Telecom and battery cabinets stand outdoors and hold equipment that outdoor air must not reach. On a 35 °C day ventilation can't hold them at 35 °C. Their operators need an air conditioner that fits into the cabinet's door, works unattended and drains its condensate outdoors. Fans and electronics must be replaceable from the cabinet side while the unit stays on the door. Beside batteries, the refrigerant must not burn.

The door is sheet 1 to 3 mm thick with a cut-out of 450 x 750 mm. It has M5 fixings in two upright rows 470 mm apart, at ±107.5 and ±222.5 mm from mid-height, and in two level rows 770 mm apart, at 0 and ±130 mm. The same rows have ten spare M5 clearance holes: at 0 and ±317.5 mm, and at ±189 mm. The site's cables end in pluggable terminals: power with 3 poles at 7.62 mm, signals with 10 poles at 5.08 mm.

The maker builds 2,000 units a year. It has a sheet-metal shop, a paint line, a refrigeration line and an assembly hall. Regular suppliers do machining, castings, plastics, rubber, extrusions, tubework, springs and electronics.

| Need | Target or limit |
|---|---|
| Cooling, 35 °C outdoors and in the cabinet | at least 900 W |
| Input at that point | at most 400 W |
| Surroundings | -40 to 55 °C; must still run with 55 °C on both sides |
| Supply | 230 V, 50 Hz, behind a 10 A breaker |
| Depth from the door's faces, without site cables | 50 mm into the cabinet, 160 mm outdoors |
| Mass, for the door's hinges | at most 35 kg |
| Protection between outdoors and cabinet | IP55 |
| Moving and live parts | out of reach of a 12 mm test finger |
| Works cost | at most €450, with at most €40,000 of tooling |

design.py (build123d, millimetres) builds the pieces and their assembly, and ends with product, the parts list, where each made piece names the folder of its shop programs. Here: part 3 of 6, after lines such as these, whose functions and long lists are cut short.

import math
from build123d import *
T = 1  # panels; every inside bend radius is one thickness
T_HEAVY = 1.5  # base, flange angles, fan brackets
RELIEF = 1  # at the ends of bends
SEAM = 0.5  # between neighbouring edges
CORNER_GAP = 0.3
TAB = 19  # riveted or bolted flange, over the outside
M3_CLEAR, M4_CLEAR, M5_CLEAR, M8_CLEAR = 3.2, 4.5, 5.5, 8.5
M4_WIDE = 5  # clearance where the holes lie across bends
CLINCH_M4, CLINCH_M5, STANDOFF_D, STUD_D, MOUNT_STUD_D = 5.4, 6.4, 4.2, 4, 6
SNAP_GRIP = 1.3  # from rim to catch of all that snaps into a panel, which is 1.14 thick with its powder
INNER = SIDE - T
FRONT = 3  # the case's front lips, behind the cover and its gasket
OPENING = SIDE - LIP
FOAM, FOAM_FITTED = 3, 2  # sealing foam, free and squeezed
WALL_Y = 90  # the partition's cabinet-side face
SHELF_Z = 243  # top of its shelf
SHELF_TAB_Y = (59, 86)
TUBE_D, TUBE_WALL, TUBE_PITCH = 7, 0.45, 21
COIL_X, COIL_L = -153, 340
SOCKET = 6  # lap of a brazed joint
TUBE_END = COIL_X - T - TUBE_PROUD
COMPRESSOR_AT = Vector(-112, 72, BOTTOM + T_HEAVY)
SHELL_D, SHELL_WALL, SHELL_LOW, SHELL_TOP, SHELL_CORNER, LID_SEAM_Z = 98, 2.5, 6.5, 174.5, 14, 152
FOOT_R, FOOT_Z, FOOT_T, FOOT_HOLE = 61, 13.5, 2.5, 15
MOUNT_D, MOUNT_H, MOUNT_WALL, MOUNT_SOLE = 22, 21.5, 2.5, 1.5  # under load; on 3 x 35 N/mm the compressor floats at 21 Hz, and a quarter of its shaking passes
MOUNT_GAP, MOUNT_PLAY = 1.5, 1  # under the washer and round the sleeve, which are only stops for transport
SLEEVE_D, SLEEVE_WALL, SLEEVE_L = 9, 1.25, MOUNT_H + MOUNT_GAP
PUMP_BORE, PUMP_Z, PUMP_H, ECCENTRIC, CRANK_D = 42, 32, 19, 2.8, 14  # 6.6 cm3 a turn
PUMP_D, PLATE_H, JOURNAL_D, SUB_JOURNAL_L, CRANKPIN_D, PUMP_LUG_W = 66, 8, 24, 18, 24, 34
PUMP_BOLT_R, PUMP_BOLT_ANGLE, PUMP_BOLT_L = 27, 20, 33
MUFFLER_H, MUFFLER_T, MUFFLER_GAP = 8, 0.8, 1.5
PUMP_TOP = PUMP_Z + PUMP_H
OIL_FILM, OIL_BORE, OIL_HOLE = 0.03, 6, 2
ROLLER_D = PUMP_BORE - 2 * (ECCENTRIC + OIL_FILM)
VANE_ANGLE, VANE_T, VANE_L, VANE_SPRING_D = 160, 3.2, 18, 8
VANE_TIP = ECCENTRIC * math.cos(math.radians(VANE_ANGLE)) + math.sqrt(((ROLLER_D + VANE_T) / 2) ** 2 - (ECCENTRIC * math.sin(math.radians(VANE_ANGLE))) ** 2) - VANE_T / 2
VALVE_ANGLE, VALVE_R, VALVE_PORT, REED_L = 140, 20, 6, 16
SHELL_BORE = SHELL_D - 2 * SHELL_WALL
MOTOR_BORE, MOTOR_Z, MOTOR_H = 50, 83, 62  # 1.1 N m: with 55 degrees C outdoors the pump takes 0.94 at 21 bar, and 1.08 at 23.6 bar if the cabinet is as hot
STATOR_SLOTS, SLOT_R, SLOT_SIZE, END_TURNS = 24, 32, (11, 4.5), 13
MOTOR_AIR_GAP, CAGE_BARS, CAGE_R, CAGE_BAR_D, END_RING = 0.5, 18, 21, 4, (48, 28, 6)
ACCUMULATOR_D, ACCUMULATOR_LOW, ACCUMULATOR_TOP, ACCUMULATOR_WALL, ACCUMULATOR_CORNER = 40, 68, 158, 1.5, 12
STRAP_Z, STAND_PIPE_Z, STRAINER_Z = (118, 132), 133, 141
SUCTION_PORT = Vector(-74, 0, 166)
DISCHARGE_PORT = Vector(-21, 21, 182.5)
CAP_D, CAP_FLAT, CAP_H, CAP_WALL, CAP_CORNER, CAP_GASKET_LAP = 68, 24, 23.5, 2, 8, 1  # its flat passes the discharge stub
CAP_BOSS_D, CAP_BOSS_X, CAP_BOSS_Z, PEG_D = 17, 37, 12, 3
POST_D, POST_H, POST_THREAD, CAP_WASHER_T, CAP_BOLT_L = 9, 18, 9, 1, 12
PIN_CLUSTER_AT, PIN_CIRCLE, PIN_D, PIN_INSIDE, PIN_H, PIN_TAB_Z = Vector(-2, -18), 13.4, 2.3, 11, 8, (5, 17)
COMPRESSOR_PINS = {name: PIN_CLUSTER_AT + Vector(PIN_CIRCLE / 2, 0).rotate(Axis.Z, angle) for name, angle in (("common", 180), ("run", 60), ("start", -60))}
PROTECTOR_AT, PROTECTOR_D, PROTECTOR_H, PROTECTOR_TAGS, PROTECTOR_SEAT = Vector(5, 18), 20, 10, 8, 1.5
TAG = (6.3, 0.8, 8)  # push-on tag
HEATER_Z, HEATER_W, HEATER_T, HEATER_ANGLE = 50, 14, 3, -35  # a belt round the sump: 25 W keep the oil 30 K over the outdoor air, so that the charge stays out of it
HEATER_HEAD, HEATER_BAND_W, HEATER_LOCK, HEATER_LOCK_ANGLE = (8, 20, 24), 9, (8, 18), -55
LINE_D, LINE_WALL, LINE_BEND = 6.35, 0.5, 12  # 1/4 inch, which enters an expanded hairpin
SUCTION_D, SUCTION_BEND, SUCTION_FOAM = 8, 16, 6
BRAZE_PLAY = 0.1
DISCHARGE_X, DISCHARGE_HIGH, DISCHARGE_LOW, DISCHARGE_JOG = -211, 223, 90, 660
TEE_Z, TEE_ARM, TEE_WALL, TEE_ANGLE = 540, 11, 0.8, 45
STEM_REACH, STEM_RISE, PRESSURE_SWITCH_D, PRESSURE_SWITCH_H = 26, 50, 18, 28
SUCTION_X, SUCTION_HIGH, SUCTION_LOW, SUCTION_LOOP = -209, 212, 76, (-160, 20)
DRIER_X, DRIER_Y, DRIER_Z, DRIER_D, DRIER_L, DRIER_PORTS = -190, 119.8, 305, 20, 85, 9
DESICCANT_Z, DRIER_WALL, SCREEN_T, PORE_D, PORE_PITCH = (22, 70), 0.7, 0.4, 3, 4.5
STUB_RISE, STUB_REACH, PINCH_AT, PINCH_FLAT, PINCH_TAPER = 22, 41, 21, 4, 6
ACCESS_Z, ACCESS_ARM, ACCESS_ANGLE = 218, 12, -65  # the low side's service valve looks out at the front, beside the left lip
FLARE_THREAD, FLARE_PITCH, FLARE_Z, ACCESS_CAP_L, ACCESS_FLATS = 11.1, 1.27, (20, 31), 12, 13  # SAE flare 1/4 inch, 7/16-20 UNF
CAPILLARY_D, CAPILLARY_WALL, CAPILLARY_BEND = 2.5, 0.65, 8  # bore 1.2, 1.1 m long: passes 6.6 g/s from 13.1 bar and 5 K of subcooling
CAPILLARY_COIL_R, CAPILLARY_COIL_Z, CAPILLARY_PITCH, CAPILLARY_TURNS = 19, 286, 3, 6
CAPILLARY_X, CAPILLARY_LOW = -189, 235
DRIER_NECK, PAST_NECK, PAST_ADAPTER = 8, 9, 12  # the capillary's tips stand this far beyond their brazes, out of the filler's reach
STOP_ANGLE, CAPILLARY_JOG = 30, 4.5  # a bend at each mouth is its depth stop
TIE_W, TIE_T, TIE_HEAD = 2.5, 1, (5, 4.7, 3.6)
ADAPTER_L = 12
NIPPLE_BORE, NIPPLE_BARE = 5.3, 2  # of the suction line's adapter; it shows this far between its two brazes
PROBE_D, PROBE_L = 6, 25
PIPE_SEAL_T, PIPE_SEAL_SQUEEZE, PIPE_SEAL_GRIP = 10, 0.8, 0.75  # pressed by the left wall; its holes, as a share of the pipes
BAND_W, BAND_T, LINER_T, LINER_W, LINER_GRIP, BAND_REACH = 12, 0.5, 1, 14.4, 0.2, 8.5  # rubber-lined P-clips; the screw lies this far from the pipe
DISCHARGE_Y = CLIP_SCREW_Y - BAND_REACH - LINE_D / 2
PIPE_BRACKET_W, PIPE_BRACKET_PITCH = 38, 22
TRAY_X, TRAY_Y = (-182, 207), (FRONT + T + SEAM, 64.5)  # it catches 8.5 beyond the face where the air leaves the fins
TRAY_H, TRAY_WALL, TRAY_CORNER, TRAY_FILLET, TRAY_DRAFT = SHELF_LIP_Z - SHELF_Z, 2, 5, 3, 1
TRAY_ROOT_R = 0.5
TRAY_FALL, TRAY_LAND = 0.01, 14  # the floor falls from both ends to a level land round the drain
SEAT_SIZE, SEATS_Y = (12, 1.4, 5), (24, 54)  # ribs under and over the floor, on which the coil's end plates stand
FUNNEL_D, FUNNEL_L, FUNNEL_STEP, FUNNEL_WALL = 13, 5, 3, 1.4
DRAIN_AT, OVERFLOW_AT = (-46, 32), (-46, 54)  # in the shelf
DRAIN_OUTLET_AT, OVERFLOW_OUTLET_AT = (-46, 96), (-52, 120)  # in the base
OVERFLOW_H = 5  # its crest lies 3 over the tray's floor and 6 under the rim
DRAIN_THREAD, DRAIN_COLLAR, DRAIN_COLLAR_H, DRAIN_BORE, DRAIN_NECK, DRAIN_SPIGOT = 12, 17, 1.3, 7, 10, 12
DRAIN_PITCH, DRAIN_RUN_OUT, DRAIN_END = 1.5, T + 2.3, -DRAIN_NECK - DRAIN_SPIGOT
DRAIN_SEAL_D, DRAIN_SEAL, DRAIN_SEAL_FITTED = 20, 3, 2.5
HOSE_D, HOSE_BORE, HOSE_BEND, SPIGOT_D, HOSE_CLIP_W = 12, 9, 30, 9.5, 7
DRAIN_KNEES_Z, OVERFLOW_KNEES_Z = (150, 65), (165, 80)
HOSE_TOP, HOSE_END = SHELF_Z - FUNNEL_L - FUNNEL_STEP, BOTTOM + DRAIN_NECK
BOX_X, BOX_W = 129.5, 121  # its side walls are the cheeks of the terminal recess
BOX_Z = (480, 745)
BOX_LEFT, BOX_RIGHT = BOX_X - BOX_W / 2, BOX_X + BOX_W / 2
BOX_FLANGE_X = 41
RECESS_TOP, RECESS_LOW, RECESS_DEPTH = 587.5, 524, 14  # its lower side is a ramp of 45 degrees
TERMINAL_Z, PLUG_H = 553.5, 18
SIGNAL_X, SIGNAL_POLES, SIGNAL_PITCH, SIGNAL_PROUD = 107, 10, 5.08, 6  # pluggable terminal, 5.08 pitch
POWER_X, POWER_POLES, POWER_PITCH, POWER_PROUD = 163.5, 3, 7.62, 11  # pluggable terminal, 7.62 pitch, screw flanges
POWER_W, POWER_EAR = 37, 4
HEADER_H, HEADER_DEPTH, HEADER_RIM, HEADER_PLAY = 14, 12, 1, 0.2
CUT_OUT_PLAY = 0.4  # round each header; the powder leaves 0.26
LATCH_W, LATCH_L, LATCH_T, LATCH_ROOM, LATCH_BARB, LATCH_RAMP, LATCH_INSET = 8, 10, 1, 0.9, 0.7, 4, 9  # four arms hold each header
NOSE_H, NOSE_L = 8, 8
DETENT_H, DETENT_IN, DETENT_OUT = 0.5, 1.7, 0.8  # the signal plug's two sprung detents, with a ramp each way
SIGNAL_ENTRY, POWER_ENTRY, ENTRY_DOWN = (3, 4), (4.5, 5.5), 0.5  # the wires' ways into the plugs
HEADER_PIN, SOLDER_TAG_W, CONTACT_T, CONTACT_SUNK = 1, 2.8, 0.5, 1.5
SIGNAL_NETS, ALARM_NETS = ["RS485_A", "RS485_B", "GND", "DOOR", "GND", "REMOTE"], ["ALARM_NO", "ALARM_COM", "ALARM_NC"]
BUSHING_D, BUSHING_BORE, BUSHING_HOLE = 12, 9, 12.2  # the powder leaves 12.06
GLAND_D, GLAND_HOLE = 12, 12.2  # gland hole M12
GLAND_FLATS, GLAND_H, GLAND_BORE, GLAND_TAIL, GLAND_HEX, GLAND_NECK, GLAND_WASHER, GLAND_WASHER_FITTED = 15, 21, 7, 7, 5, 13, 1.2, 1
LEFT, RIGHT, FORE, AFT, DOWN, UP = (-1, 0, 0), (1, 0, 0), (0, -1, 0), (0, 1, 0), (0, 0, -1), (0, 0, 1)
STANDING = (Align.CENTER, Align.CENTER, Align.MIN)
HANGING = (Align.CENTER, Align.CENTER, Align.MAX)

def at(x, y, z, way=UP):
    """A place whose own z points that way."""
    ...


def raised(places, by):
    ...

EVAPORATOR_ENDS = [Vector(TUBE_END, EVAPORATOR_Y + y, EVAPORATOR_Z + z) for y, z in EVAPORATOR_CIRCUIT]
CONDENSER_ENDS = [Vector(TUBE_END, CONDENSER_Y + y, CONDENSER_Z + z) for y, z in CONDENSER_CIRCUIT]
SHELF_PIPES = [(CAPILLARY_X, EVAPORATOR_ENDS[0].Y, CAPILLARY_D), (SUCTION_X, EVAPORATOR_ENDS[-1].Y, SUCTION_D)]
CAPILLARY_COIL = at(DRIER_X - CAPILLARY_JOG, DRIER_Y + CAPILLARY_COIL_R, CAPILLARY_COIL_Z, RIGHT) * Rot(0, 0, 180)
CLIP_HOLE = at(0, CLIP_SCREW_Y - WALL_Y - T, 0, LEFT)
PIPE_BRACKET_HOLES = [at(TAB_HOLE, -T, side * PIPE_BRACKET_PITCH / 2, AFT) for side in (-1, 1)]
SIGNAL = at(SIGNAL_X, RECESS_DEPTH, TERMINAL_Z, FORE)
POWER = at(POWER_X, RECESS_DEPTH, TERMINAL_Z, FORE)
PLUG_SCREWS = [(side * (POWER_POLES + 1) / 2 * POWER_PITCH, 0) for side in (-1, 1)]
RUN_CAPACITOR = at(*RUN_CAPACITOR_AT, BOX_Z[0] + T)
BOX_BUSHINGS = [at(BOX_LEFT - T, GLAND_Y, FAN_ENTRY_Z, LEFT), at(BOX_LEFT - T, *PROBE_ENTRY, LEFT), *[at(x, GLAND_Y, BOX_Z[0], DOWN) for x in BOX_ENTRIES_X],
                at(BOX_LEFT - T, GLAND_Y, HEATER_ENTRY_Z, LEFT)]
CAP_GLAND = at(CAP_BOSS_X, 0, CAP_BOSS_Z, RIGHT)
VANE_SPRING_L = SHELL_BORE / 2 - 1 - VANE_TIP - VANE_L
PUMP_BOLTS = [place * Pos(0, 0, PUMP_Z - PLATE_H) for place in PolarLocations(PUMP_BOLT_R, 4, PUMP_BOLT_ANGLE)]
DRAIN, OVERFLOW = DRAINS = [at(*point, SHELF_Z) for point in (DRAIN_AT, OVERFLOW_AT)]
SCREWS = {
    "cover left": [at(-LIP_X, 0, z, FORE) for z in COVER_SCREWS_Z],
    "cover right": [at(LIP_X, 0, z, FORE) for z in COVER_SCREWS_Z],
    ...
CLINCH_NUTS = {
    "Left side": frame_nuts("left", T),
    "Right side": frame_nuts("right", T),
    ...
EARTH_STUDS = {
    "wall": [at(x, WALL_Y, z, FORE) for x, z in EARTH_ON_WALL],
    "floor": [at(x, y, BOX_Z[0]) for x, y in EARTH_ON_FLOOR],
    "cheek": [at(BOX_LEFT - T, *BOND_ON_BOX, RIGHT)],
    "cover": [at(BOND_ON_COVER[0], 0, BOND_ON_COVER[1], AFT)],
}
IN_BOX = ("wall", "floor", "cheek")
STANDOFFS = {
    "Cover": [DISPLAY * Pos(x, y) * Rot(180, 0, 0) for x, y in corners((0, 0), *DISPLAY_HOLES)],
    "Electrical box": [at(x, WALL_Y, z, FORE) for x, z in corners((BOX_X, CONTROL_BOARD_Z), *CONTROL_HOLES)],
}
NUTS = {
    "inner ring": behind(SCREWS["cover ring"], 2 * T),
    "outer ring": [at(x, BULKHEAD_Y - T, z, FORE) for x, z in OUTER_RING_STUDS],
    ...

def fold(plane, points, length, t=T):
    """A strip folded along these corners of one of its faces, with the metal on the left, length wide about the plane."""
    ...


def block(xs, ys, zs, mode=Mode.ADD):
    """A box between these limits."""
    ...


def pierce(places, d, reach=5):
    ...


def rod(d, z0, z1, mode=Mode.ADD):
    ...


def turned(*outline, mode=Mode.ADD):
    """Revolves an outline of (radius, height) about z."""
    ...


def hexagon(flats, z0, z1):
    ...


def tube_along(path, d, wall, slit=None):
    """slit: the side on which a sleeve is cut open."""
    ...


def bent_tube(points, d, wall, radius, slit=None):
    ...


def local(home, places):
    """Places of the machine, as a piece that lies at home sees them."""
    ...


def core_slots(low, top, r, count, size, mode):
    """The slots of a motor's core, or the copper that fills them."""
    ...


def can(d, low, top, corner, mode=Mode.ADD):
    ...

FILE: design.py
def discharge_port():
    with PolarLocations(VALVE_R, 1, VALVE_ANGLE):
        rod(VALVE_PORT, PUMP_TOP - VALVE_PORT / 2, PUMP_TOP + PLATE_H, Mode.SUBTRACT)


def make_compressor_pump():
    middle = PUMP_Z + PUMP_H / 2
    with BuildPart() as pump:
        with BuildSketch(Plane.XY.offset(PUMP_Z)):  # the cylinder; its two lugs are welded to the shell, and oil runs back beside them
            Rectangle(SHELL_D, PUMP_LUG_W, rotation=(VANE_ANGLE + 180) / 2)
            Circle(SHELL_BORE / 2, mode=Mode.INTERSECT)
            Circle(PUMP_D / 2)
            Circle(PUMP_BORE / 2, mode=Mode.SUBTRACT)
        extrude(amount=PUMP_H)
        with Locations(at(0, 0, middle, LEFT)):
            rod(SUCTION_D, 0, SHELL_D / 2, Mode.SUBTRACT)
        with Locations(Rot(0, 0, VANE_ANGLE) * at(0, 0, middle, RIGHT)):
            Box(VANE_T + 2 * OIL_FILM, PUMP_H, PUMP_BORE / 2 + VANE_L + 1, align=STANDING, mode=Mode.SUBTRACT)
            rod(VANE_SPRING_D + 0.6, VANE_TIP + VANE_L - 1, SHELL_BORE / 2 - 1, Mode.SUBTRACT)
        discharge_port()
        pierce(PUMP_BOLTS, M4_CLEAR, PUMP_BOLT_L)
    return pump.part


def make_main_bearing():
    bore, neck, back, end = CRANK_D / 2 + OIL_FILM, JOURNAL_D / 2, PUMP_TOP + PLATE_H, MOTOR_Z - 2
    with BuildPart() as bearing:  # shuts the top of the cylinder, and seats the reed
        turned((bore, PUMP_TOP), (PUMP_D / 2, PUMP_TOP), (PUMP_D / 2, back), (neck, back), (neck - 2, end), (bore, end))
        discharge_port()
        pierce(PUMP_BOLTS, 4, PUMP_BOLT_L + 1)
    return bearing.part


def make_sub_bearing():
    bore, neck, back, end = CRANK_D / 2 + OIL_FILM, JOURNAL_D / 2, PUMP_Z - PLATE_H, PUMP_Z - SUB_JOURNAL_L
    with BuildPart() as bearing:  # shuts its underside, and carries the crank's weight
        turned((bore, end), (neck - 1, end), (neck, back), (PUMP_D / 2, back), (PUMP_D / 2, PUMP_Z), (bore, PUMP_Z))
        pierce(PUMP_BOLTS, M4_CLEAR, PUMP_BOLT_L)
    return bearing.part


def make_pump_bolt():
    with BuildPart() as bolt:
        hexagon(7, -3, 0)
        rod(4, 0, PUMP_BOLT_L)
    return bolt.part


def make_discharge_muffler():
    seat = PUMP_TOP + PLATE_H
    with BuildPart() as muffler:  # pressed over the main bearing; the gas leaves by the gap round the journal
        can(PUMP_D + 2 * MUFFLER_T, PUMP_Z, seat + MUFFLER_H, 3)
        can(PUMP_D, PUMP_Z, seat + MUFFLER_H - MUFFLER_T, 3 - MUFFLER_T, Mode.SUBTRACT)
        rod(JOURNAL_D + MUFFLER_GAP, seat, MOTOR_Z, Mode.SUBTRACT)
        split(bisect_by=Plane.XY.offset(seat - PLATE_H / 2))
    return muffler.part


def make_discharge_valve():
    """The origin lies over the port; the reed runs along -y to its rivet."""
    wide = VALVE_PORT + 3
    with BuildPart() as valve:
        with BuildSketch():
            SlotCenterPoint((0, -REED_L / 2), (0, 0), wide)
        extrude(amount=0.3)
        with BuildSketch(Plane.YZ):  # the retainer limits its lift
            Polygon((-REED_L - 3, 0.3), (4 - REED_L, 0.3), (3, 2.8), (3, 4.3), (4 - REED_L, 1.8), (-REED_L - 3, 1.8), align=None)
        extrude(amount=VALVE_PORT / 2, both=True)
        with Locations((0, -REED_L)):
            rod(5, 0.3, 3)
    return valve.part


def make_compressor_vane():
    with BuildPart() as vane:  # parts suction from discharge; its tip is the origin
        with BuildSketch(Plane.XZ):
            with Locations((0, VANE_T / 2)):
                Circle(VANE_T / 2)
                Rectangle(VANE_T, VANE_L - VANE_T / 2, align=(Align.CENTER, Align.MIN))
        extrude(amount=PUMP_H / 2 - OIL_FILM, both=True)
    return vane.part


def make_vane_spring():
    return plain_tube(VANE_SPRING_D, VANE_SPRING_D - 1.6, VANE_SPRING_L)


def stator_slots(mode):
    core_slots(MOTOR_Z, MOTOR_Z + MOTOR_H, SLOT_R, STATOR_SLOTS, SLOT_SIZE, mode)


def make_compressor_stator():
    with BuildPart() as stator:
        with BuildSketch(Plane.XY.offset(MOTOR_Z)):  # gas rises and oil falls past its four flats
            Circle(SHELL_BORE / 2)
            Rectangle(SHELL_BORE - 6, SHELL_BORE - 6, mode=Mode.INTERSECT)
        extrude(amount=MOTOR_H)
        rod(MOTOR_BORE, MOTOR_Z, MOTOR_Z + MOTOR_H, Mode.SUBTRACT)
        stator_slots(Mode.SUBTRACT)
    return stator.part


def make_compressor_winding():
    with BuildPart() as winding:
        with BuildSketch(Plane.XZ):
            with Locations((SLOT_R + 1, MOTOR_Z + MOTOR_H / 2)), GridLocations(0, MOTOR_H + END_TURNS, 1, 2):
                RectangleRounded(SLOT_SIZE[0] + 4, END_TURNS, 0.8)
        revolve(axis=Axis.Z)
        stator_slots(Mode.ADD)
        for pin in COMPRESSOR_PINS.values():  # its three leads
            coil, low = pin.normalized() * SLOT_R, MOTOR_Z + MOTOR_H + END_TURNS - 1.5
            bent_tube([(pin.X, pin.Y, SHELL_TOP - PIN_INSIDE), (pin.X, pin.Y, low), (coil.X, coil.Y, low)], 2, 1, 4)
    return winding.part


def cage_bars(mode):
    with PolarLocations(CAGE_R, CAGE_BARS):
        rod(CAGE_BAR_D, MOTOR_Z, MOTOR_Z + MOTOR_H, mode)


def make_compressor_rotor():
    with BuildPart() as rotor:  # laminations, shrunk on to the crankshaft
        rod(MOTOR_BORE - 2 * MOTOR_AIR_GAP, MOTOR_Z, MOTOR_Z + MOTOR_H)
        rod(CRANK_D, MOTOR_Z, MOTOR_Z + MOTOR_H, Mode.SUBTRACT)
        cage_bars(Mode.SUBTRACT)
    return rotor.part


def make_rotor_cage():
    d, bore, high = END_RING
    with BuildPart() as cage:
        for end in (at(0, 0, MOTOR_Z + MOTOR_H), at(0, 0, MOTOR_Z) * Rot(0, 180, 0)):
            with Locations(end):
                rod(d, 0, 1.5 * high)
                block((-d, 0), (-d, d), (high, 2 * high), Mode.SUBTRACT)  # the half that stands balances the eccentric
                rod(bore, 0, 2 * high, Mode.SUBTRACT)
        cage_bars(Mode.ADD)
    return cage.part


def make_crankshaft():
    with BuildPart() as shaft:
        rod(CRANK_D, PUMP_Z - SUB_JOURNAL_L, MOTOR_Z + MOTOR_H)
        with Locations((ECCENTRIC, 0)):
            rod(CRANKPIN_D, PUMP_Z + OIL_FILM, PUMP_TOP - OIL_FILM)
        rod(OIL_BORE, 0, MOTOR_Z, Mode.SUBTRACT)  # lifts oil from the sump to both journals and the roller
        pierce([at(CRANK_D, 0, z, RIGHT) for z in (PUMP_Z - 3, PUMP_Z + PUMP_H / 2, PUMP_TOP + 3)], OIL_HOLE, CRANK_D)
    return shaft.part


def make_compressor_roller():
    return plain_tube(ROLLER_D, CRANKPIN_D + 2 * OIL_FILM, PUMP_H - 2 * OIL_FILM)


def make_accumulator():
    """About its own axis; the compressor stands toward +x."""
    shell, inlet, wall = -SUCTION_PORT.X - SHELL_D / 2, PUMP_Z + PUMP_H / 2, ACCUMULATOR_WALL
    with BuildPart() as accumulator:
        can(ACCUMULATOR_D, ACCUMULATOR_LOW, ACCUMULATOR_TOP, ACCUMULATOR_CORNER)
        rod(ACCUMULATOR_D + 2, *STRAP_Z)
        block((0, shell), (-6, 6), STRAP_Z)
        rod(SUCTION_D + 2, ACCUMULATOR_TOP, SUCTION_PORT.Z)
        can(ACCUMULATOR_D - 2 * wall, ACCUMULATOR_LOW + wall, ACCUMULATOR_TOP - wall, ACCUMULATOR_CORNER - wall, Mode.SUBTRACT)
        rod(SUCTION_D + BRAZE_PLAY, ACCUMULATOR_LOW, SUCTION_PORT.Z, Mode.SUBTRACT)
        rod(ACCUMULATOR_D - wall, STRAINER_Z, STRAINER_Z + 1)  # sends liquid down the wall, so that the stand pipe takes only vapour
        with PolarLocations(ACCUMULATOR_D / 3, 8):
            rod(6, STRAINER_Z, STRAINER_Z + 1, Mode.SUBTRACT)
        bent_tube([(0, 0, STAND_PIPE_Z), (0, 0, inlet), (shell - 4, 0, inlet)], SUCTION_D + 2, 1, 15)
        pierce([at(0, SUCTION_D / 2, ACCUMULATOR_LOW + 6, AFT)], 1.2, 2)  # bleeds the oil back
    return accumulator.part


def cap_outline(inset, mode=Mode.ADD):
    """The outline of the terminal cap, this far inside its outer face."""
    with BuildSketch(mode=Mode.PRIVATE) as outline:
        Circle(CAP_D / 2 - inset)
        with PolarLocations(CAP_FLAT - inset, 1, math.degrees(math.atan2(DISCHARGE_PORT.Y, DISCHARGE_PORT.X))):
            Rectangle(CAP_D, CAP_D, align=(Align.MIN, Align.CENTER), mode=Mode.SUBTRACT)
        fillet(outline.edges().filter_by(GeomType.LINE).vertices(), CAP_CORNER - inset)
    add(outline.sketch, mode=mode)


def make_terminal_cap():
    roof = CAP_H - CAP_WALL
    with BuildPart() as cap:  # shut all round against the spray of the outer fan; z = 0 is the lid
        with BuildSketch(Plane.XY.offset(FOAM_FITTED)):
            cap_outline(0)
        extrude(amount=CAP_H - FOAM_FITTED)
        fillet(cap.edges().group_by(Axis.Z)[-1], CAP_WALL)
        with BuildSketch():
            cap_outline(CAP_WALL)
        extrude(amount=roof, mode=Mode.SUBTRACT)
        with Locations(CAP_GLAND):
            rod(CAP_BOSS_D, -GLAND_TAIL, 0)
            rod(GLAND_D, -GLAND_TAIL, 0, Mode.SUBTRACT)
        rod(POST_D, POST_H, roof)
        rod(M5_CLEAR, POST_H, CAP_H, Mode.SUBTRACT)
        with Locations(PROTECTOR_AT + Vector((PROTECTOR_D - PEG_D) / 2, 0).rotate(Axis.Z, 30)):
            rod(PEG_D, PROTECTOR_H, roof)  # holds the protector down in its seat
    return cap.part


def make_cap_gasket():
    with BuildPart() as gasket:
        with BuildSketch():
            cap_outline(-CAP_GASKET_LAP)
            cap_outline(CAP_WALL + CAP_GASKET_LAP, Mode.SUBTRACT)
        extrude(amount=FOAM)
    return gasket.part


def make_cap_bolt():
    with BuildPart() as bolt:
        hexagon(8, 0, 3.5)
        rod(5, -CAP_BOLT_L, 0)
        chamfer(bolt.edges().sort_by(Axis.Z)[0], 0.6)
    return bolt.part


def make_cap_washer():
    return plain_tube(10, 5.1, CAP_WASHER_T)


def make_overload_protector():
    with BuildPart() as protector:
        rod(PROTECTOR_D, 0, PROTECTOR_H)
        with Locations((0, 0, PROTECTOR_H)), GridLocations(0, PROTECTOR_TAGS, 1, 2):
            Box(*TAG, align=STANDING)
    return protector.part


def make_crankcase_heater():
    thick, wide, high = HEATER_HEAD
    with BuildPart() as heater:  # its head, over the band, holds the thermostat and the thermal fuse against the shell
        rod(SHELL_D + 2 * HEATER_T, 0, HEATER_W)
        block((0, SHELL_D / 2 + thick), (-wide / 2, wide / 2), (HEATER_W, HEATER_W + high))
        fillet(heater.edges().filter_by(Axis.Z).group_by(Axis.X)[-1], HEATER_T)
        rod(SHELL_D, HEATER_W, HEATER_W + high, Mode.SUBTRACT)
        rod(SHELL_D - 2 * LINER_GRIP, 0, HEATER_W, Mode.SUBTRACT)
    return heater.part


def make_heater_band():
    with BuildPart() as band:  # drawn tight, with its worm and housing as one
        rod(SHELL_D + 2 * (HEATER_T + BAND_T), 0, HEATER_BAND_W)
        with PolarLocations(SHELL_D / 2 + HEATER_T, 1, HEATER_LOCK_ANGLE):
            Box(*HEATER_LOCK, HEATER_BAND_W, align=(Align.MIN, Align.CENTER, Align.MIN))
        rod(SHELL_D + 2 * HEATER_T, 0, HEATER_BAND_W, Mode.SUBTRACT)
    return band.part


def make_compressor_mount():
    r, neck, over = MOUNT_D / 2, FOOT_HOLE / 2, FOOT_Z + FOOT_T
    close, free, hollow, roof = SLEEVE_D / 2 + 0.1, SLEEVE_D / 2 + MOUNT_PLAY, r - MOUNT_WALL, FOOT_Z - MOUNT_WALL
    with BuildPart() as mount:  # a hollow barrel; only its sole touches the sleeve
        turned((close, 0), (r, 0), (r, FOOT_Z), (neck, FOOT_Z), (neck, over), (neck + 2, over), (neck, MOUNT_H),
               (free, MOUNT_H), (free, roof), (hollow, roof), (hollow, MOUNT_SOLE), (close, MOUNT_SOLE))
    return mount.part


def plain_tube(d, bore, length):
    with BuildPart() as tube:
        rod(d, 0, length)
        rod(bore, 0, length, Mode.SUBTRACT)
    return tube.part


def make_mount_sleeve():
    return plain_tube(SLEEVE_D, SLEEVE_D - 2 * SLEEVE_WALL, SLEEVE_L)


# ================================================================ refrigerant lines
DISCHARGE_FROM = COMPRESSOR_AT + DISCHARGE_PORT - Vector(0, 0, SOCKET)
SUCTION_FROM = COMPRESSOR_AT + SUCTION_PORT - Vector(0, 0, SOCKET)


def into(end, x, lap=SOCKET):
    """The last corner and the end of a line that goes to this tube of a coil."""
    return [(x, end.Y, end.Z), (TUBE_END + lap, end.Y, end.Z)]


# Both lines hang in a loop, which takes up the compressor's shaking.
DISCHARGE_PATH = [tuple(DISCHARGE_FROM), (DISCHARGE_FROM.X, DISCHARGE_FROM.Y, DISCHARGE_HIGH), (DISCHARGE_X, DISCHARGE_FROM.Y, DISCHARGE_HIGH),
                  (DISCHARGE_X, DISCHARGE_FROM.Y, DISCHARGE_LOW), (DISCHARGE_X, DISCHARGE_Y, DISCHARGE_LOW), (DISCHARGE_X, DISCHARGE_Y, TEE_Z - TEE_ARM + SOCKET)]
HOT_GAS_PATH = [(DISCHARGE_X, DISCHARGE_Y, TEE_Z + TEE_ARM - SOCKET), (DISCHARGE_X, DISCHARGE_Y, DISCHARGE_JOG), *into(CONDENSER_ENDS[0], DISCHARGE_X)]
SUCTION_PATH = [tuple(SUCTION_FROM), (SUCTION_FROM.X, SUCTION_FROM.Y, SUCTION_HIGH), (*SUCTION_LOOP, SUCTION_HIGH), (*SUCTION_LOOP, SUCTION_LOW),
                *[(SUCTION_X, EVAPORATOR_ENDS[-1].Y, z) for z in (SUCTION_LOW, ACCESS_Z - ACCESS_ARM + SOCKET)]]
RISER_PATH = [(SUCTION_X, EVAPORATOR_ENDS[-1].Y, ACCESS_Z + ACCESS_ARM - SOCKET), *into(EVAPORATOR_ENDS[-1], SUCTION_X, -NIPPLE_BARE)]
STUB_PATH = [(0, 0, 0), (0, 0, STUB_RISE), (0, STUB_REACH, STUB_RISE)]
LIQUID_X = DRIER_X + DRIER_PORTS / 2
LIQUID_PATH = [(LIQUID_X, DRIER_Y, DRIER_Z + DRIER_L - SOCKET), (LIQUID_X, DRIER_Y, CONDENSER_ENDS[-1].Z), *into(CONDENSER_ENDS[-1], LIQUID_X)]
STOP_SLOPE, STOP_SETBACK = math.tan(math.radians(STOP_ANGLE)), CAPILLARY_BEND * math.tan(math.radians(STOP_ANGLE / 2))
ADAPTER_STOP = EVAPORATOR_ENDS[0] + Vector(SOCKET - ADAPTER_L - STOP_SETBACK, 0)
# The capillary, from the drier to its coil and from there on.
CAPILLARY_HEAD = [(DRIER_X, DRIER_Y, DRIER_Z + DRIER_NECK + PAST_NECK), (DRIER_X, DRIER_Y, DRIER_Z - STOP_SETBACK),
                  *[(DRIER_X - CAPILLARY_JOG, DRIER_Y, z) for z in (DRIER_Z - STOP_SETBACK - CAPILLARY_JOG / STOP_SLOPE, CAPILLARY_COIL_Z)]]
CAPILLARY_TAIL = [*[(DRIER_X - CAPILLARY_JOG + CAPILLARY_TURNS * CAPILLARY_PITCH, DRIER_Y, z) for z in (CAPILLARY_COIL_Z, CAPILLARY_LOW)],
                  *[(CAPILLARY_X, ADAPTER_STOP.Y, z) for z in (CAPILLARY_LOW, ADAPTER_STOP.Z - (ADAPTER_STOP.X - CAPILLARY_X) * STOP_SLOPE)],
                  *into(EVAPORATOR_ENDS[0], ADAPTER_STOP.X, SOCKET + PAST_ADAPTER)]


def make_discharge_line():
    with BuildPart() as line:
        bent_tube(DISCHARGE_PATH, LINE_D, LINE_WALL, LINE_BEND)
    return line.part


def make_hot_gas_line():
    with BuildPart() as line:
        bent_tube(HOT_GAS_PATH, LINE_D, LINE_WALL, LINE_BEND)
    return line.part

def make_discharge_tee():
    d, bore = LINE_D + BRAZE_PLAY + 2 * TEE_WALL, LINE_D - 2 * LINE_WALL
    with BuildPart() as tee:
        rod(d + 0.3, -TEE_ARM, TEE_ARM)
        with Locations(at(0, 0, 0, RIGHT)):
            rod(d, 0, TEE_ARM)
            rod(bore - 1, 0, TEE_ARM, Mode.SUBTRACT)
        rod(bore, -TEE_ARM, TEE_ARM, Mode.SUBTRACT)
        with Locations(*[at(0, 0, 0, way) for way in (UP, DOWN, RIGHT)]):
            rod(LINE_D + BRAZE_PLAY, TEE_ARM - SOCKET, TEE_ARM, Mode.SUBTRACT)
    return tee.part


def make_pressure_switch():
    r = PRESSURE_SWITCH_D / 2
    with BuildPart() as switch:  # a snap disc over the stem's end, and its contact potted in the can above
        turned((0, -SOCKET), (LINE_D / 2 + 1, -SOCKET), (LINE_D / 2 + 1, 0), (r, 3), (r, 8), (r - 1.5, 9), (r - 1.5, PRESSURE_SWITCH_H), (0, PRESSURE_SWITCH_H))
        fillet(switch.edges().sort_by(Axis.Z)[-1], 1)
        rod(LINE_D, -SOCKET, 0, Mode.SUBTRACT)
    return switch.part


def make_pressure_stem():
    with BuildPart() as stem:  # long enough to keep the torch's heat from the switch
        bent_tube([(TEE_ARM - SOCKET, 0, 0), (STEM_REACH, 0, 0), (STEM_REACH, 0, STEM_RISE)], LINE_D, LINE_WALL, LINE_BEND)
    return stem.part


def make_suction_line():
    with BuildPart() as line:
        bent_tube(SUCTION_PATH, SUCTION_D, TUBE_WALL, SUCTION_BEND)
    return line.part


def make_suction_riser():
    with BuildPart() as line:
        bent_tube(RISER_PATH, SUCTION_D, TUBE_WALL, SUCTION_BEND)
    return line.part


def make_access_tee():
    low, tip = FLARE_Z
    with BuildPart() as tee:  # for leak test, vacuum pump and gauge; its valve core is drawn shut, as one with it
        rod(SUCTION_D + BRAZE_PLAY + 2 * TEE_WALL, -ACCESS_ARM, ACCESS_ARM)
        with Locations(at(0, 0, 0, RIGHT)):
            rod(LINE_D, 0, low)
            rod(FLARE_THREAD, low, tip)
        chamfer(tee.edges().sort_by(Axis.X)[-1], 2)
        with BuildSketch(Plane.YZ.offset(low)):
            RegularPolygon(ACCESS_FLATS / 2, 6, major_radius=False)
        extrude(amount=-SOCKET)
        with Locations(at(0, 0, 0, RIGHT)):
            rod(LINE_D - 2 * TEE_WALL, 0, low, Mode.SUBTRACT)
        rod(SUCTION_D - 2 * TUBE_WALL, -ACCESS_ARM, ACCESS_ARM, Mode.SUBTRACT)
        with Locations(*[at(0, 0, 0, way) for way in (UP, DOWN)]):
            rod(SUCTION_D + BRAZE_PLAY, ACCESS_ARM - SOCKET, ACCESS_ARM, Mode.SUBTRACT)
    return tee.part


def make_access_cap():
    with BuildPart() as cap:  # z = 0 is its seal, on the flare's tip
        hexagon(ACCESS_FLATS, CAP_WALL - ACCESS_CAP_L, CAP_WALL)
        rod(FLARE_THREAD, -ACCESS_CAP_L, 0, Mode.SUBTRACT)
    return cap.part


def make_liquid_line():
    with BuildPart() as line:
        bent_tube(LIQUID_PATH, LINE_D, LINE_WALL, LINE_BEND)
    return line.part


def make_capillary():
    with BuildPart() as capillary:
        with BuildLine(mode=Mode.PRIVATE) as coil:
            Helix(CAPILLARY_PITCH, CAPILLARY_TURNS * CAPILLARY_PITCH, CAPILLARY_COIL_R)
        with BuildLine(mode=Mode.PRIVATE) as path:
            FilletPolyline(*CAPILLARY_HEAD, radius=CAPILLARY_BEND)
            add(CAPILLARY_COIL * coil.line)
            FilletPolyline(*CAPILLARY_TAIL, radius=CAPILLARY_BEND)
        tube_along(path.wire(), CAPILLARY_D, CAPILLARY_WALL)
    return capillary.part


def make_capillary_tie():
    turns, bore = (CAPILLARY_TURNS - 1) * CAPILLARY_PITCH, CAPILLARY_D + 0.1
    with BuildPart() as tie:  # keeps the turns from chafing; its head lies inside the coil
        with BuildSketch():
            SlotCenterToCenter(turns, bore + 2 * TIE_T, rotation=90)
            SlotCenterToCenter(turns, bore, rotation=90, mode=Mode.SUBTRACT)
        extrude(amount=TIE_W / 2, both=True)
        with Locations(at(-bore / 2, 0, 0, LEFT)):
            Box(*TIE_HEAD, align=STANDING)
    return tie.part


ADAPTER_OUTSIDE = [(LINE_D / 2 - 0.5, -SOCKET), (LINE_D / 2, 0.5 - SOCKET), (LINE_D / 2, 0), (TUBE_D / 2, 0), (TUBE_D / 2, ADAPTER_L - SOCKET)]


def make_capillary_adapter():
    bore = (CAPILLARY_D + BRAZE_PLAY) / 2
    with BuildPart() as adapter:  # its shoulder, on z = 0, stops on the tube's end
        turned((bore, -SOCKET), *ADAPTER_OUTSIDE, (bore, ADAPTER_L - SOCKET))
    return adapter.part


NIPPLE_OUTSIDE = [(LINE_D / 2 - 0.2, -SOCKET), *ADAPTER_OUTSIDE[1:-1], (TUBE_D / 2, NIPPLE_BARE + SOCKET)]


def make_suction_adapter():
    with BuildPart() as adapter:  # into the expanded tube up to its shoulder, on z = 0; the suction line goes over the rest
        turned((NIPPLE_BORE / 2, -SOCKET), *NIPPLE_OUTSIDE, (NIPPLE_BORE / 2, NIPPLE_BARE + SOCKET))
    return adapter.part


def charging_stub_blank():
    with BuildPart() as blank:  # open toward the back, where the charging coupler has room
        bent_tube(STUB_PATH, LINE_D, LINE_WALL, LINE_BEND)
    return blank.part


def make_charging_stub():
    blank, pinch = charging_stub_blank(), Plane(at(0, PINCH_AT, STUB_RISE, AFT))
    wide, reach = math.pi * (LINE_D - LINE_WALL) / 2 + LINE_WALL, PINCH_FLAT / 2 + PINCH_TAPER
    with BuildPart() as stub:  # after charging it is pinched shut behind the coupler; the braze that caps its tail isn't drawn
        add(blank)
        pierce([pinch.location], 2 * LINE_D, reach)
        for side in (-1, 1):
            for d, flat, mode in ((LINE_D, (wide, 2 * LINE_WALL), Mode.ADD), (LINE_D - 2 * LINE_WALL, (wide - 2 * LINE_WALL, BRAZE_PLAY), Mode.SUBTRACT)):
                with BuildSketch(pinch.offset(side * reach)):
                    Circle(d / 2)
                with BuildSketch(pinch.offset(side * PINCH_FLAT / 2)):
                    SlotOverall(*flat)
                loft(mode=mode)
        with BuildSketch(pinch):
            SlotOverall(wide, 2 * LINE_WALL)
        extrude(amount=PINCH_FLAT / 2, both=True)
    return stub.part


def pores():
    """The ways through screens and desiccant, as straight channels"""
    with GridLocations(PORE_PITCH, PORE_PITCH, 3, 3):
        rod(PORE_D, DESICCANT_Z[0] - SCREEN_T, DESICCANT_Z[1] + SCREEN_T, Mode.SUBTRACT)


def make_desiccant():
    with BuildPart() as core:
        rod(DRIER_D - 2 * DRIER_WALL, *DESICCANT_Z)
        pores()
    return core.part


def make_filter_drier():
    r = DRIER_D / 2
    with BuildPart() as drier:
        turned((0, 0), (2.2, 0), (2.2, DRIER_NECK), (r, 20), (r, DRIER_L - 12), (r - 1, DRIER_L - 8), (0, DRIER_L - 8))
        with BuildSketch(Plane.XY.offset(DRIER_L - 8)):
            SlotCenterToCenter(DRIER_PORTS, LINE_D + 2)
        extrude(amount=8)
        turned((0, DRIER_NECK), (1.4, DRIER_NECK), (r - DRIER_WALL, 20.5), (r - DRIER_WALL, DRIER_L - 12), (r - 1.5, DRIER_L - 9), (0, DRIER_L - 9), mode=Mode.SUBTRACT)
        with Locations((0, 0, DESICCANT_Z[0] - SCREEN_T), (0, 0, DESICCANT_Z[1])):
            rod(DRIER_D - DRIER_WALL, 0, SCREEN_T)
        pores()
        rod(CAPILLARY_D + BRAZE_PLAY, 0, DRIER_NECK + 1, Mode.SUBTRACT)
        with GridLocations(DRIER_PORTS, 0, 2, 1):
            rod(LINE_D + BRAZE_PLAY, DRIER_L - 10, DRIER_L, Mode.SUBTRACT)
    return drier.part


def make_probe_pocket():
    return plain_tube(TUBE_D, TUBE_D - 2 * TUBE_WALL, PROBE_L)


def make_pipe_bracket():
    with BuildPart() as bracket:  # the origin is its heel, on the partition
        fold(Plane.XY, [(0, CLIP_HOLE.position.Y + TAB / 2), (0, 0), (TAB, 0)], PIPE_BRACKET_W, T_HEAVY)
        pierce(PIPE_BRACKET_HOLES, M4_WIDE)
        pierce([CLIP_HOLE], CLINCH_M5)
        fillet(bracket.edges().filter_by(Axis.X).group_by(Axis.Y)[-1], 5)
    return bracket.part


def clip_middle(d):
    """The pipe's axis, from the underside of the clip's screw hole."""
    return -d / 2 - BAND_REACH, d / 2 + LINER_T + BAND_T


def clip_band(d):
    x, r = clip_middle(d)
    with BuildPart() as band:  # drawn closed
        with BuildSketch(Plane.XZ):
            with Locations((x, 0)):
                Rectangle(BAND_W / 2 - x, 2 * BAND_T, align=Align.MIN)
            with Locations((x, r)):
                Circle(r)
                Circle(r - BAND_T, mode=Mode.SUBTRACT)
        extrude(amount=BAND_W / 2, both=True)
        fillet(band.edges().filter_by(Axis.Z).group_by(Axis.X)[-1], 0.4 * BAND_W)
        pierce([Location()], M5_CLEAR, 3 * BAND_T)
    return band.part


def clip_liner(d):
    with BuildPart() as liner:
        with BuildSketch(Plane.XZ), Locations(clip_middle(d)):
            Circle(d / 2 + LINER_T)
            Circle(d / 2 - LINER_GRIP, mode=Mode.SUBTRACT)
        extrude(amount=LINER_W / 2, both=True)
    return liner.part


def make_drier_clip():
    return clip_band(DRIER_D)


def make_drier_clip_liner():
    return clip_liner(DRIER_D)


def make_pipe_clip():
    return clip_band(LINE_D)


def make_pipe_clip_liner():
    return clip_liner(LINE_D)


# The suction line's sleeves are slit, pushed on from the side after the leak test, and glued shut.
ARCH_SIDE, LOOP_SIDE = [(Vector(b) - Vector(a)).cross(Vector(way)).normalized() for (a, b), way in ((SUCTION_PATH[1:3], UP), (SUCTION_PATH[3:5], DOWN))]
SLEEVE_JOINT = SUCTION_HIGH - SUCTION_BEND - 8


def sleeve_along(points, slit):
    bent_tube(points, SUCTION_D + 2 * SUCTION_FOAM, SUCTION_FOAM, SUCTION_BEND, slit)


def make_arch_insulation():
    with BuildPart() as sleeve:
        sleeve_along([(SUCTION_FROM.X, SUCTION_FROM.Y, SLEEVE_JOINT), *SUCTION_PATH[1:3], (*SUCTION_LOOP, SLEEVE_JOINT)], -ARCH_SIDE)
    return sleeve.part


def make_suction_insulation():
    with BuildPart() as sleeve:
        sleeve_along([(*SUCTION_LOOP, SLEEVE_JOINT), *SUCTION_PATH[3:5], (SUCTION_X, EVAPORATOR_ENDS[-1].Y, ACCESS_Z - ACCESS_ARM)], -LOOP_SIDE)
    return sleeve.part


def make_riser_insulation():
    outlet = EVAPORATOR_ENDS[-1]
    with BuildPart() as sleeve:
        sleeve_along([(SUCTION_X, outlet.Y, SHELF_Z + PIPE_SEAL_T), (SUCTION_X, outlet.Y, outlet.Z), (SUCTION_X + SUCTION_BEND + 6, outlet.Y, outlet.Z)], FORE)
    return sleeve.part


PIPE_SEAL = (-INNER - PIPE_SEAL_SQUEEZE, TRAY_X[0] - SEAM), (FRONT + 2 * T + RELIEF, SHELF_TAB_Y[0] - 2)


def make_pipe_seal():
    with BuildPart() as seal:  # shuts the two slots in the shelf; its own slits run the other way
        block(*PIPE_SEAL, (0, PIPE_SEAL_T))
        fillet(seal.edges().filter_by(Axis.Z), 1)
        for x, y, d in SHELF_PIPES:
            pierce([at(x, y, 0)], PIPE_SEAL_GRIP * d, PIPE_SEAL_T)
            block((x, 0), (y - SEAM / 2, y + SEAM / 2), (0, PIPE_SEAL_T), Mode.SUBTRACT)
    return seal.part


# ================================================================ condensate
def tray_room(wall):
    """The tray's outside, or within this wall its room."""
    with BuildPart() as room:
        with BuildSketch(Plane.XY.offset(TRAY_H)), Locations((sum(TRAY_X) / 2 - DRAIN_AT[0], sum(TRAY_Y) / 2 - DRAIN_AT[1])):
            RectangleRounded(TRAY_X[1] - TRAY_X[0] - 2 * wall, TRAY_Y[1] - TRAY_Y[0] - 2 * wall, TRAY_CORNER - wall)
        extrude(amount=wall - TRAY_H)
        draft(room.faces().sort_by(Axis.Z)[1:-1], Plane(at(0, 0, TRAY_H, DOWN)), TRAY_DRAFT)
        for side in (-1, 1):
            split(bisect_by=Plane((side * TRAY_LAND, 0, wall), z_dir=(-side * TRAY_FALL, 0, 1)))
        fillet([edge for edge in room.edges() if edge.bounding_box().max.Z < TRAY_H / 2 and abs(abs(edge.center().X) - TRAY_LAND) > 1], TRAY_FILLET - wall)
    return room.part


def make_condensate_tray():
    outside, inside = tray_room(0), tray_room(TRAY_WALL)
    slope, tip = math.tan(math.radians(TRAY_DRAFT)), -FUNNEL_L - FUNNEL_STEP - DRAIN_SPIGOT
    funnel = [(SPIGOT_D / 2 - slope * DRAIN_SPIGOT / 2, tip), (SPIGOT_D / 2 + slope * DRAIN_SPIGOT / 2, tip + DRAIN_SPIGOT),
              (FUNNEL_D / 2, -FUNNEL_L), (FUNNEL_D / 2 + slope * (FUNNEL_L + TRAY_WALL), TRAY_WALL)]
    root, stand = funnel[-1][0], OVERFLOW_H - TRAY_WALL / 2
    with BuildPart() as spigot:
        turned((0, tip), *funnel, (0, TRAY_WALL))
    with BuildPart() as bore:
        turned((0, tip), *[(r - FUNNEL_WALL, z) for r, z in funnel], (root - FUNNEL_WALL + slope * (TRAY_H - TRAY_WALL), TRAY_H), (0, TRAY_H))
    with BuildPart() as tray:  # moulded in one with both spigots; that of the drain passes the shelf at the origin
        add(outside)
        add(inside, mode=Mode.SUBTRACT)
        with Locations(*local(DRAIN, raised([OVERFLOW], OVERFLOW_H))):
            Cone(root, root - slope * stand, stand, align=HANGING)
        fillet(tray.edges(Select.NEW), TRAY_ROOT_R)
        with Locations(*local(DRAIN, DRAINS)):
            add(spigot.part)
        fillet(tray.edges().filter_by(GeomType.CIRCLE).filter_by_position(Axis.Z, 0, 0), TRAY_ROOT_R)
        with Locations(*local(DRAIN, DRAINS)):
            add(bore.part, mode=Mode.SUBTRACT)
        with Locations(*[(x - DRAIN_AT[0], y - DRAIN_AT[1]) for x in (COIL_X, COIL_X + COIL_L) for y in SEATS_Y]):
            Box(*SEAT_SIZE, align=STANDING)
        fillet(tray.edges(Select.NEW), TRAY_ROOT_R)
    return tray.part


DRAIN_OUTSIDE = [(HOSE_BORE / 2 - 0.2, DRAIN_END), (SPIGOT_D / 2, DRAIN_END + 2), (SPIGOT_D / 2, -DRAIN_NECK), (DRAIN_THREAD / 2 - 1, -DRAIN_NECK),
                 (DRAIN_THREAD / 2, 1 - DRAIN_NECK), (DRAIN_THREAD / 2, 0), (DRAIN_COLLAR / 2, 0), (DRAIN_COLLAR / 2, DRAIN_COLLAR_H)]


def make_drain_fitting():
    with BuildPart() as fitting:  # up through the base, whose underside is z = 0; its collar passes the door's cut-out, and it drips through the hood's floor
        turned((DRAIN_BORE / 2, DRAIN_END), *DRAIN_OUTSIDE, (DRAIN_BORE / 2, DRAIN_COLLAR_H))
    return fitting.part


def make_drain_seal():
    return plain_tube(DRAIN_SEAL_D, DRAIN_THREAD, DRAIN_SEAL)


def falling_hose(inlet, outlet, knees):
    with BuildPart() as hose:  # between the compressor and the outer fan's way out
        bent_tube([(*inlet, HOSE_TOP), (*inlet, knees[0]), (*outlet, knees[1]), (*outlet, HOSE_END)], HOSE_D, (HOSE_D - HOSE_BORE) / 2, HOSE_BEND)
    return hose.part


def make_drain_hose():
    return falling_hose(DRAIN_AT, DRAIN_OUTLET_AT, DRAIN_KNEES_Z)


def make_overflow_hose():
    return falling_hose(OVERFLOW_AT, OVERFLOW_OUTLET_AT, OVERFLOW_KNEES_Z)


def make_hose_clip():
    with BuildPart() as clip:
        rod(HOSE_D + 1.6, 0, HOSE_CLIP_W)
        with Locations((-3, -HOSE_D / 2 - 2), (3, -HOSE_D / 2 - 2)):
            Box(0.8, 6, HOSE_CLIP_W, align=STANDING)
        rod(HOSE_D - 0.1, 0, HOSE_CLIP_W, Mode.SUBTRACT)
    return clip.part


def snap_bushing(hole, bore, panel):
    r = hole / 2 - 0.05
    with BuildPart() as bushing:
        turned((bore / 2, 1.5), (r + 1.3, 1.5), (r + 1.3, 0), (r, 0), (r, -panel), (r + 0.5, -panel), (r - 0.3, -panel - 4), (bore / 2, -panel - 4))
        fillet(bushing.edges().group_by(Axis.Z)[-1], 0.7)
        with Locations((0, 0, -0.5)), PolarLocations(0, 2, angular_range=180):
            Box(2 * hole, 1, 8, align=HANGING, mode=Mode.SUBTRACT)  # parts the four fingers
    return bushing.part


def make_cable_bushing():
    return snap_bushing(BUSHING_D, BUSHING_BORE, SNAP_GRIP)


# ================================================================ electrics
SIGNAL_W = SIGNAL_POLES * SIGNAL_PITCH
SIGNAL_HEADER_W = SIGNAL_W + 2


def make_electrical_box():
    left, right = BOX_LEFT - T, BOX_RIGHT + T
    with BuildPart() as box:  # the cover is its lid
        fold(Plane.XY.offset(sum(BOX_Z) / 2), [(OPENING - SEAM, 2 * T), (right, 2 * T), (right, WALL_Y), (left, WALL_Y), (left, 2 * T), (BOX_FLANGE_X, 2 * T)], BOX_Z[1] - BOX_Z[0] - 4 * T - 2 * SEAM)
        fold(Plane.YZ.offset(BOX_X), [(2 * T, BOX_Z[0]), (WALL_Y, BOX_Z[0]), (WALL_Y, BOX_Z[1]), (2 * T, BOX_Z[1])], BOX_W - 2 * T - 2 * SEAM)
        pierce(CLINCH_NUTS["Electrical box"], CLINCH_M4)
        pierce(NUTS["box"], M4_WIDE)
        pierce([place for where in IN_BOX for place in EARTH_STUDS[where]], STUD_D)
        pierce(STANDOFFS["Electrical box"], STANDOFF_D)
        pierce(SCREWS["recess"], M4_WIDE)
        pierce(BOX_BUSHINGS, BUSHING_HOLE)
        pierce([RUN_CAPACITOR], M8_CLEAR)
    return box.part


def make_terminal_panel():
    ramp_top = RECESS_LOW + RECESS_DEPTH
    low, high, front, rear = ramp_top + 3, RECESS_TOP - 3, RECESS_DEPTH - 2 * T, RECESS_DEPTH + T
    with BuildPart() as panel:
        fold(Plane.YZ.offset(BOX_X), [(T, RECESS_TOP), (RECESS_DEPTH, RECESS_TOP), (RECESS_DEPTH, ramp_top), (T, RECESS_LOW + T)], BOX_W - 2 * CORNER_GAP)
        for x, way in ((BOX_LEFT, 1), (BOX_RIGHT, -1)):
            with BuildSketch(Plane.YZ.offset(x)):  # bend reliefs
                Polygon((front, ramp_top - T), (rear, ramp_top - 4 * T), (rear, RECESS_TOP + T), (front, RECESS_TOP + T), align=None)
            extrude(amount=way * (2 * T + SEAM), mode=Mode.SUBTRACT)
        fold(Plane.XY.offset((low + high) / 2), [(BOX_LEFT, RECESS_DEPTH + TAB), (BOX_LEFT, RECESS_DEPTH), (BOX_RIGHT, RECESS_DEPTH), (BOX_RIGHT, RECESS_DEPTH + TAB)], high - low)
        pierce(CLINCH_NUTS["Terminal panel"], CLINCH_M4)
        for place, wide in ((SIGNAL, SIGNAL_HEADER_W), (POWER, POWER_W)):
            with Locations(place):
                Box(wide + CUT_OUT_PLAY, HEADER_H + CUT_OUT_PLAY, 4 * T, mode=Mode.SUBTRACT)
    return panel.part


def barbs(wide, y, z, slope, deep, x=0, back=0):
    """A ramp on the upper and the lower side of a body, with its crest at z. Its catching face is square, or slopes back."""
    with BuildSketch(Plane.YZ.offset(x), mode=Mode.PRIVATE) as section:
        for side in (-1, 1):
            Polygon(*[(side * y, z + back), (side * (y + deep), z), (side * y, z - slope)][::-side], align=None)
    extrude(section.sketch, amount=wide / 2, both=True)


def header(wide, poles, pitch):
    """Feed-through header that snaps into the panel, whose face is z = 0. Its latch arms spring from the back."""
    Box(wide + 1, HEADER_H + 3, HEADER_RIM, align=STANDING)
    Box(wide, HEADER_H, HEADER_DEPTH, align=HANGING)
    for x in (LATCH_INSET - wide / 2, wide / 2 - LATCH_INSET):
        with Locations((x, 0)), PolarLocations(HEADER_H / 2, 2, 90):
            block((-LATCH_T - LATCH_ROOM, 0), (-LATCH_W / 2 - SEAM, LATCH_W / 2 + SEAM), (-LATCH_L, 0), Mode.SUBTRACT)
            block((-LATCH_T, 0), (-LATCH_W / 2, LATCH_W / 2), (-LATCH_L, -SEAM))
        barbs(LATCH_W, HEADER_H / 2, -SNAP_GRIP, LATCH_RAMP, LATCH_BARB, x)
    with Locations((0, 0, HEADER_RIM)):
        Box(poles * pitch - 2 + HEADER_PLAY, NOSE_H + HEADER_PLAY, NOSE_L + HEADER_PLAY, align=HANGING, mode=Mode.SUBTRACT)
    with GridLocations(pitch, 0, poles, 1):
        Box(HEADER_PIN, HEADER_PIN, HEADER_DEPTH, align=HANGING, mode=Mode.SUBTRACT)


def make_signal_header():
    with BuildPart() as body:
        header(SIGNAL_HEADER_W, SIGNAL_POLES, SIGNAL_PITCH)
        with Locations((0, 0, HEADER_RIM - NOSE_L - HEADER_PLAY)):  # takes the plug's detents
            Box(LATCH_W + 2 * HEADER_PLAY, NOSE_H + 2 * (DETENT_H + HEADER_PLAY), HEADER_PLAY + DETENT_IN + DETENT_OUT, align=STANDING, mode=Mode.SUBTRACT)
    return body.part


def make_power_header():
    with BuildPart() as body:
        header(POWER_W, POWER_POLES, POWER_PITCH)
        with Locations(*PLUG_SCREWS):
            rod(3, HEADER_RIM - 8, HEADER_RIM, Mode.SUBTRACT)
    return body.part


def header_pins(poles, pitch, tag):
    with BuildPart() as pins:
        with Locations((0, 0, -HEADER_DEPTH)), GridLocations(pitch, 0, poles, 1):
            Box(HEADER_PIN, HEADER_PIN, HEADER_DEPTH - 1, align=STANDING)
            Box(0.8, tag, 8, align=HANGING)
    return pins.part


def make_signal_pins():
    return header_pins(len(SIGNAL_NETS), SIGNAL_PITCH, SOLDER_TAG_W)


def make_alarm_pins():
    return header_pins(len(ALARM_NETS), SIGNAL_PITCH, SOLDER_TAG_W)


def make_power_pin():
    return header_pins(1, POWER_PITCH, TAG[0])


def contact_blank(proud, entry, mode):
    """The room of one contact: a cage for the wire, and a socket for the header's pin."""
    with Locations((0, -ENTRY_DOWN, CONTACT_T)):
        Box(entry[0] + 2 * CONTACT_T, entry[1] + 2 * CONTACT_T, proud - CONTACT_SUNK - CONTACT_T, align=STANDING, mode=mode)
    with Locations((0, 0, CONTACT_T)):
        Box(HEADER_PIN + 2 * CONTACT_T, HEADER_PIN + 2 * CONTACT_T, NOSE_L - CONTACT_SUNK, align=HANGING, mode=mode)


def contact_ways(proud, entry):
    Box(HEADER_PIN, HEADER_PIN, NOSE_L, align=HANGING, mode=Mode.SUBTRACT)
    with Locations((0, -ENTRY_DOWN, proud)):
        Box(*entry, proud - 2 * CONTACT_T, align=HANGING, mode=Mode.SUBTRACT)


def plug(poles, pitch, proud, entry):
    """Terminal plug; z = 0 lies on the header's rim."""
    Box(poles * pitch, PLUG_H, proud, align=STANDING)
    Box(poles * pitch - 2, NOSE_H, NOSE_L, align=HANGING)
    with GridLocations(pitch, 0, poles, 1):
        contact_blank(proud, entry, Mode.SUBTRACT)
        contact_ways(proud, entry)


LEVER = (SIGNAL_PITCH - 0.8, 6, 4)


def make_signal_plug():
    with BuildPart() as body:
        plug(SIGNAL_POLES, SIGNAL_PITCH, SIGNAL_PROUD, SIGNAL_ENTRY)
        with PolarLocations(NOSE_H / 2, 2, 90):  # two tongues spring from the body
            block((-LATCH_T - LATCH_ROOM, 0), (-LATCH_W / 2 - SEAM, LATCH_W / 2 + SEAM), (-NOSE_L, 0), Mode.SUBTRACT)
            block((-LATCH_T, 0), (-LATCH_W / 2, LATCH_W / 2), (-NOSE_L, 0))
        barbs(LATCH_W, NOSE_H / 2, DETENT_IN - NOSE_L, DETENT_IN, DETENT_H, back=DETENT_OUT)
        block((-SIGNAL_W, SIGNAL_W), (PLUG_H / 2 - LEVER[1], PLUG_H), (SIGNAL_PROUD - LEVER[2], SIGNAL_PROUD), Mode.SUBTRACT)
    return body.part


def make_signal_plug_levers():
    with BuildPart() as levers:
        with Locations((0, (PLUG_H - LEVER[1]) / 2, SIGNAL_PROUD)), GridLocations(SIGNAL_PITCH, 0, SIGNAL_POLES, 1):
            Box(*LEVER, align=HANGING)
        chamfer(levers.edges().group_by(Axis.Z)[-1].group_by(Axis.Y)[-1], 1.5)
    return levers.part
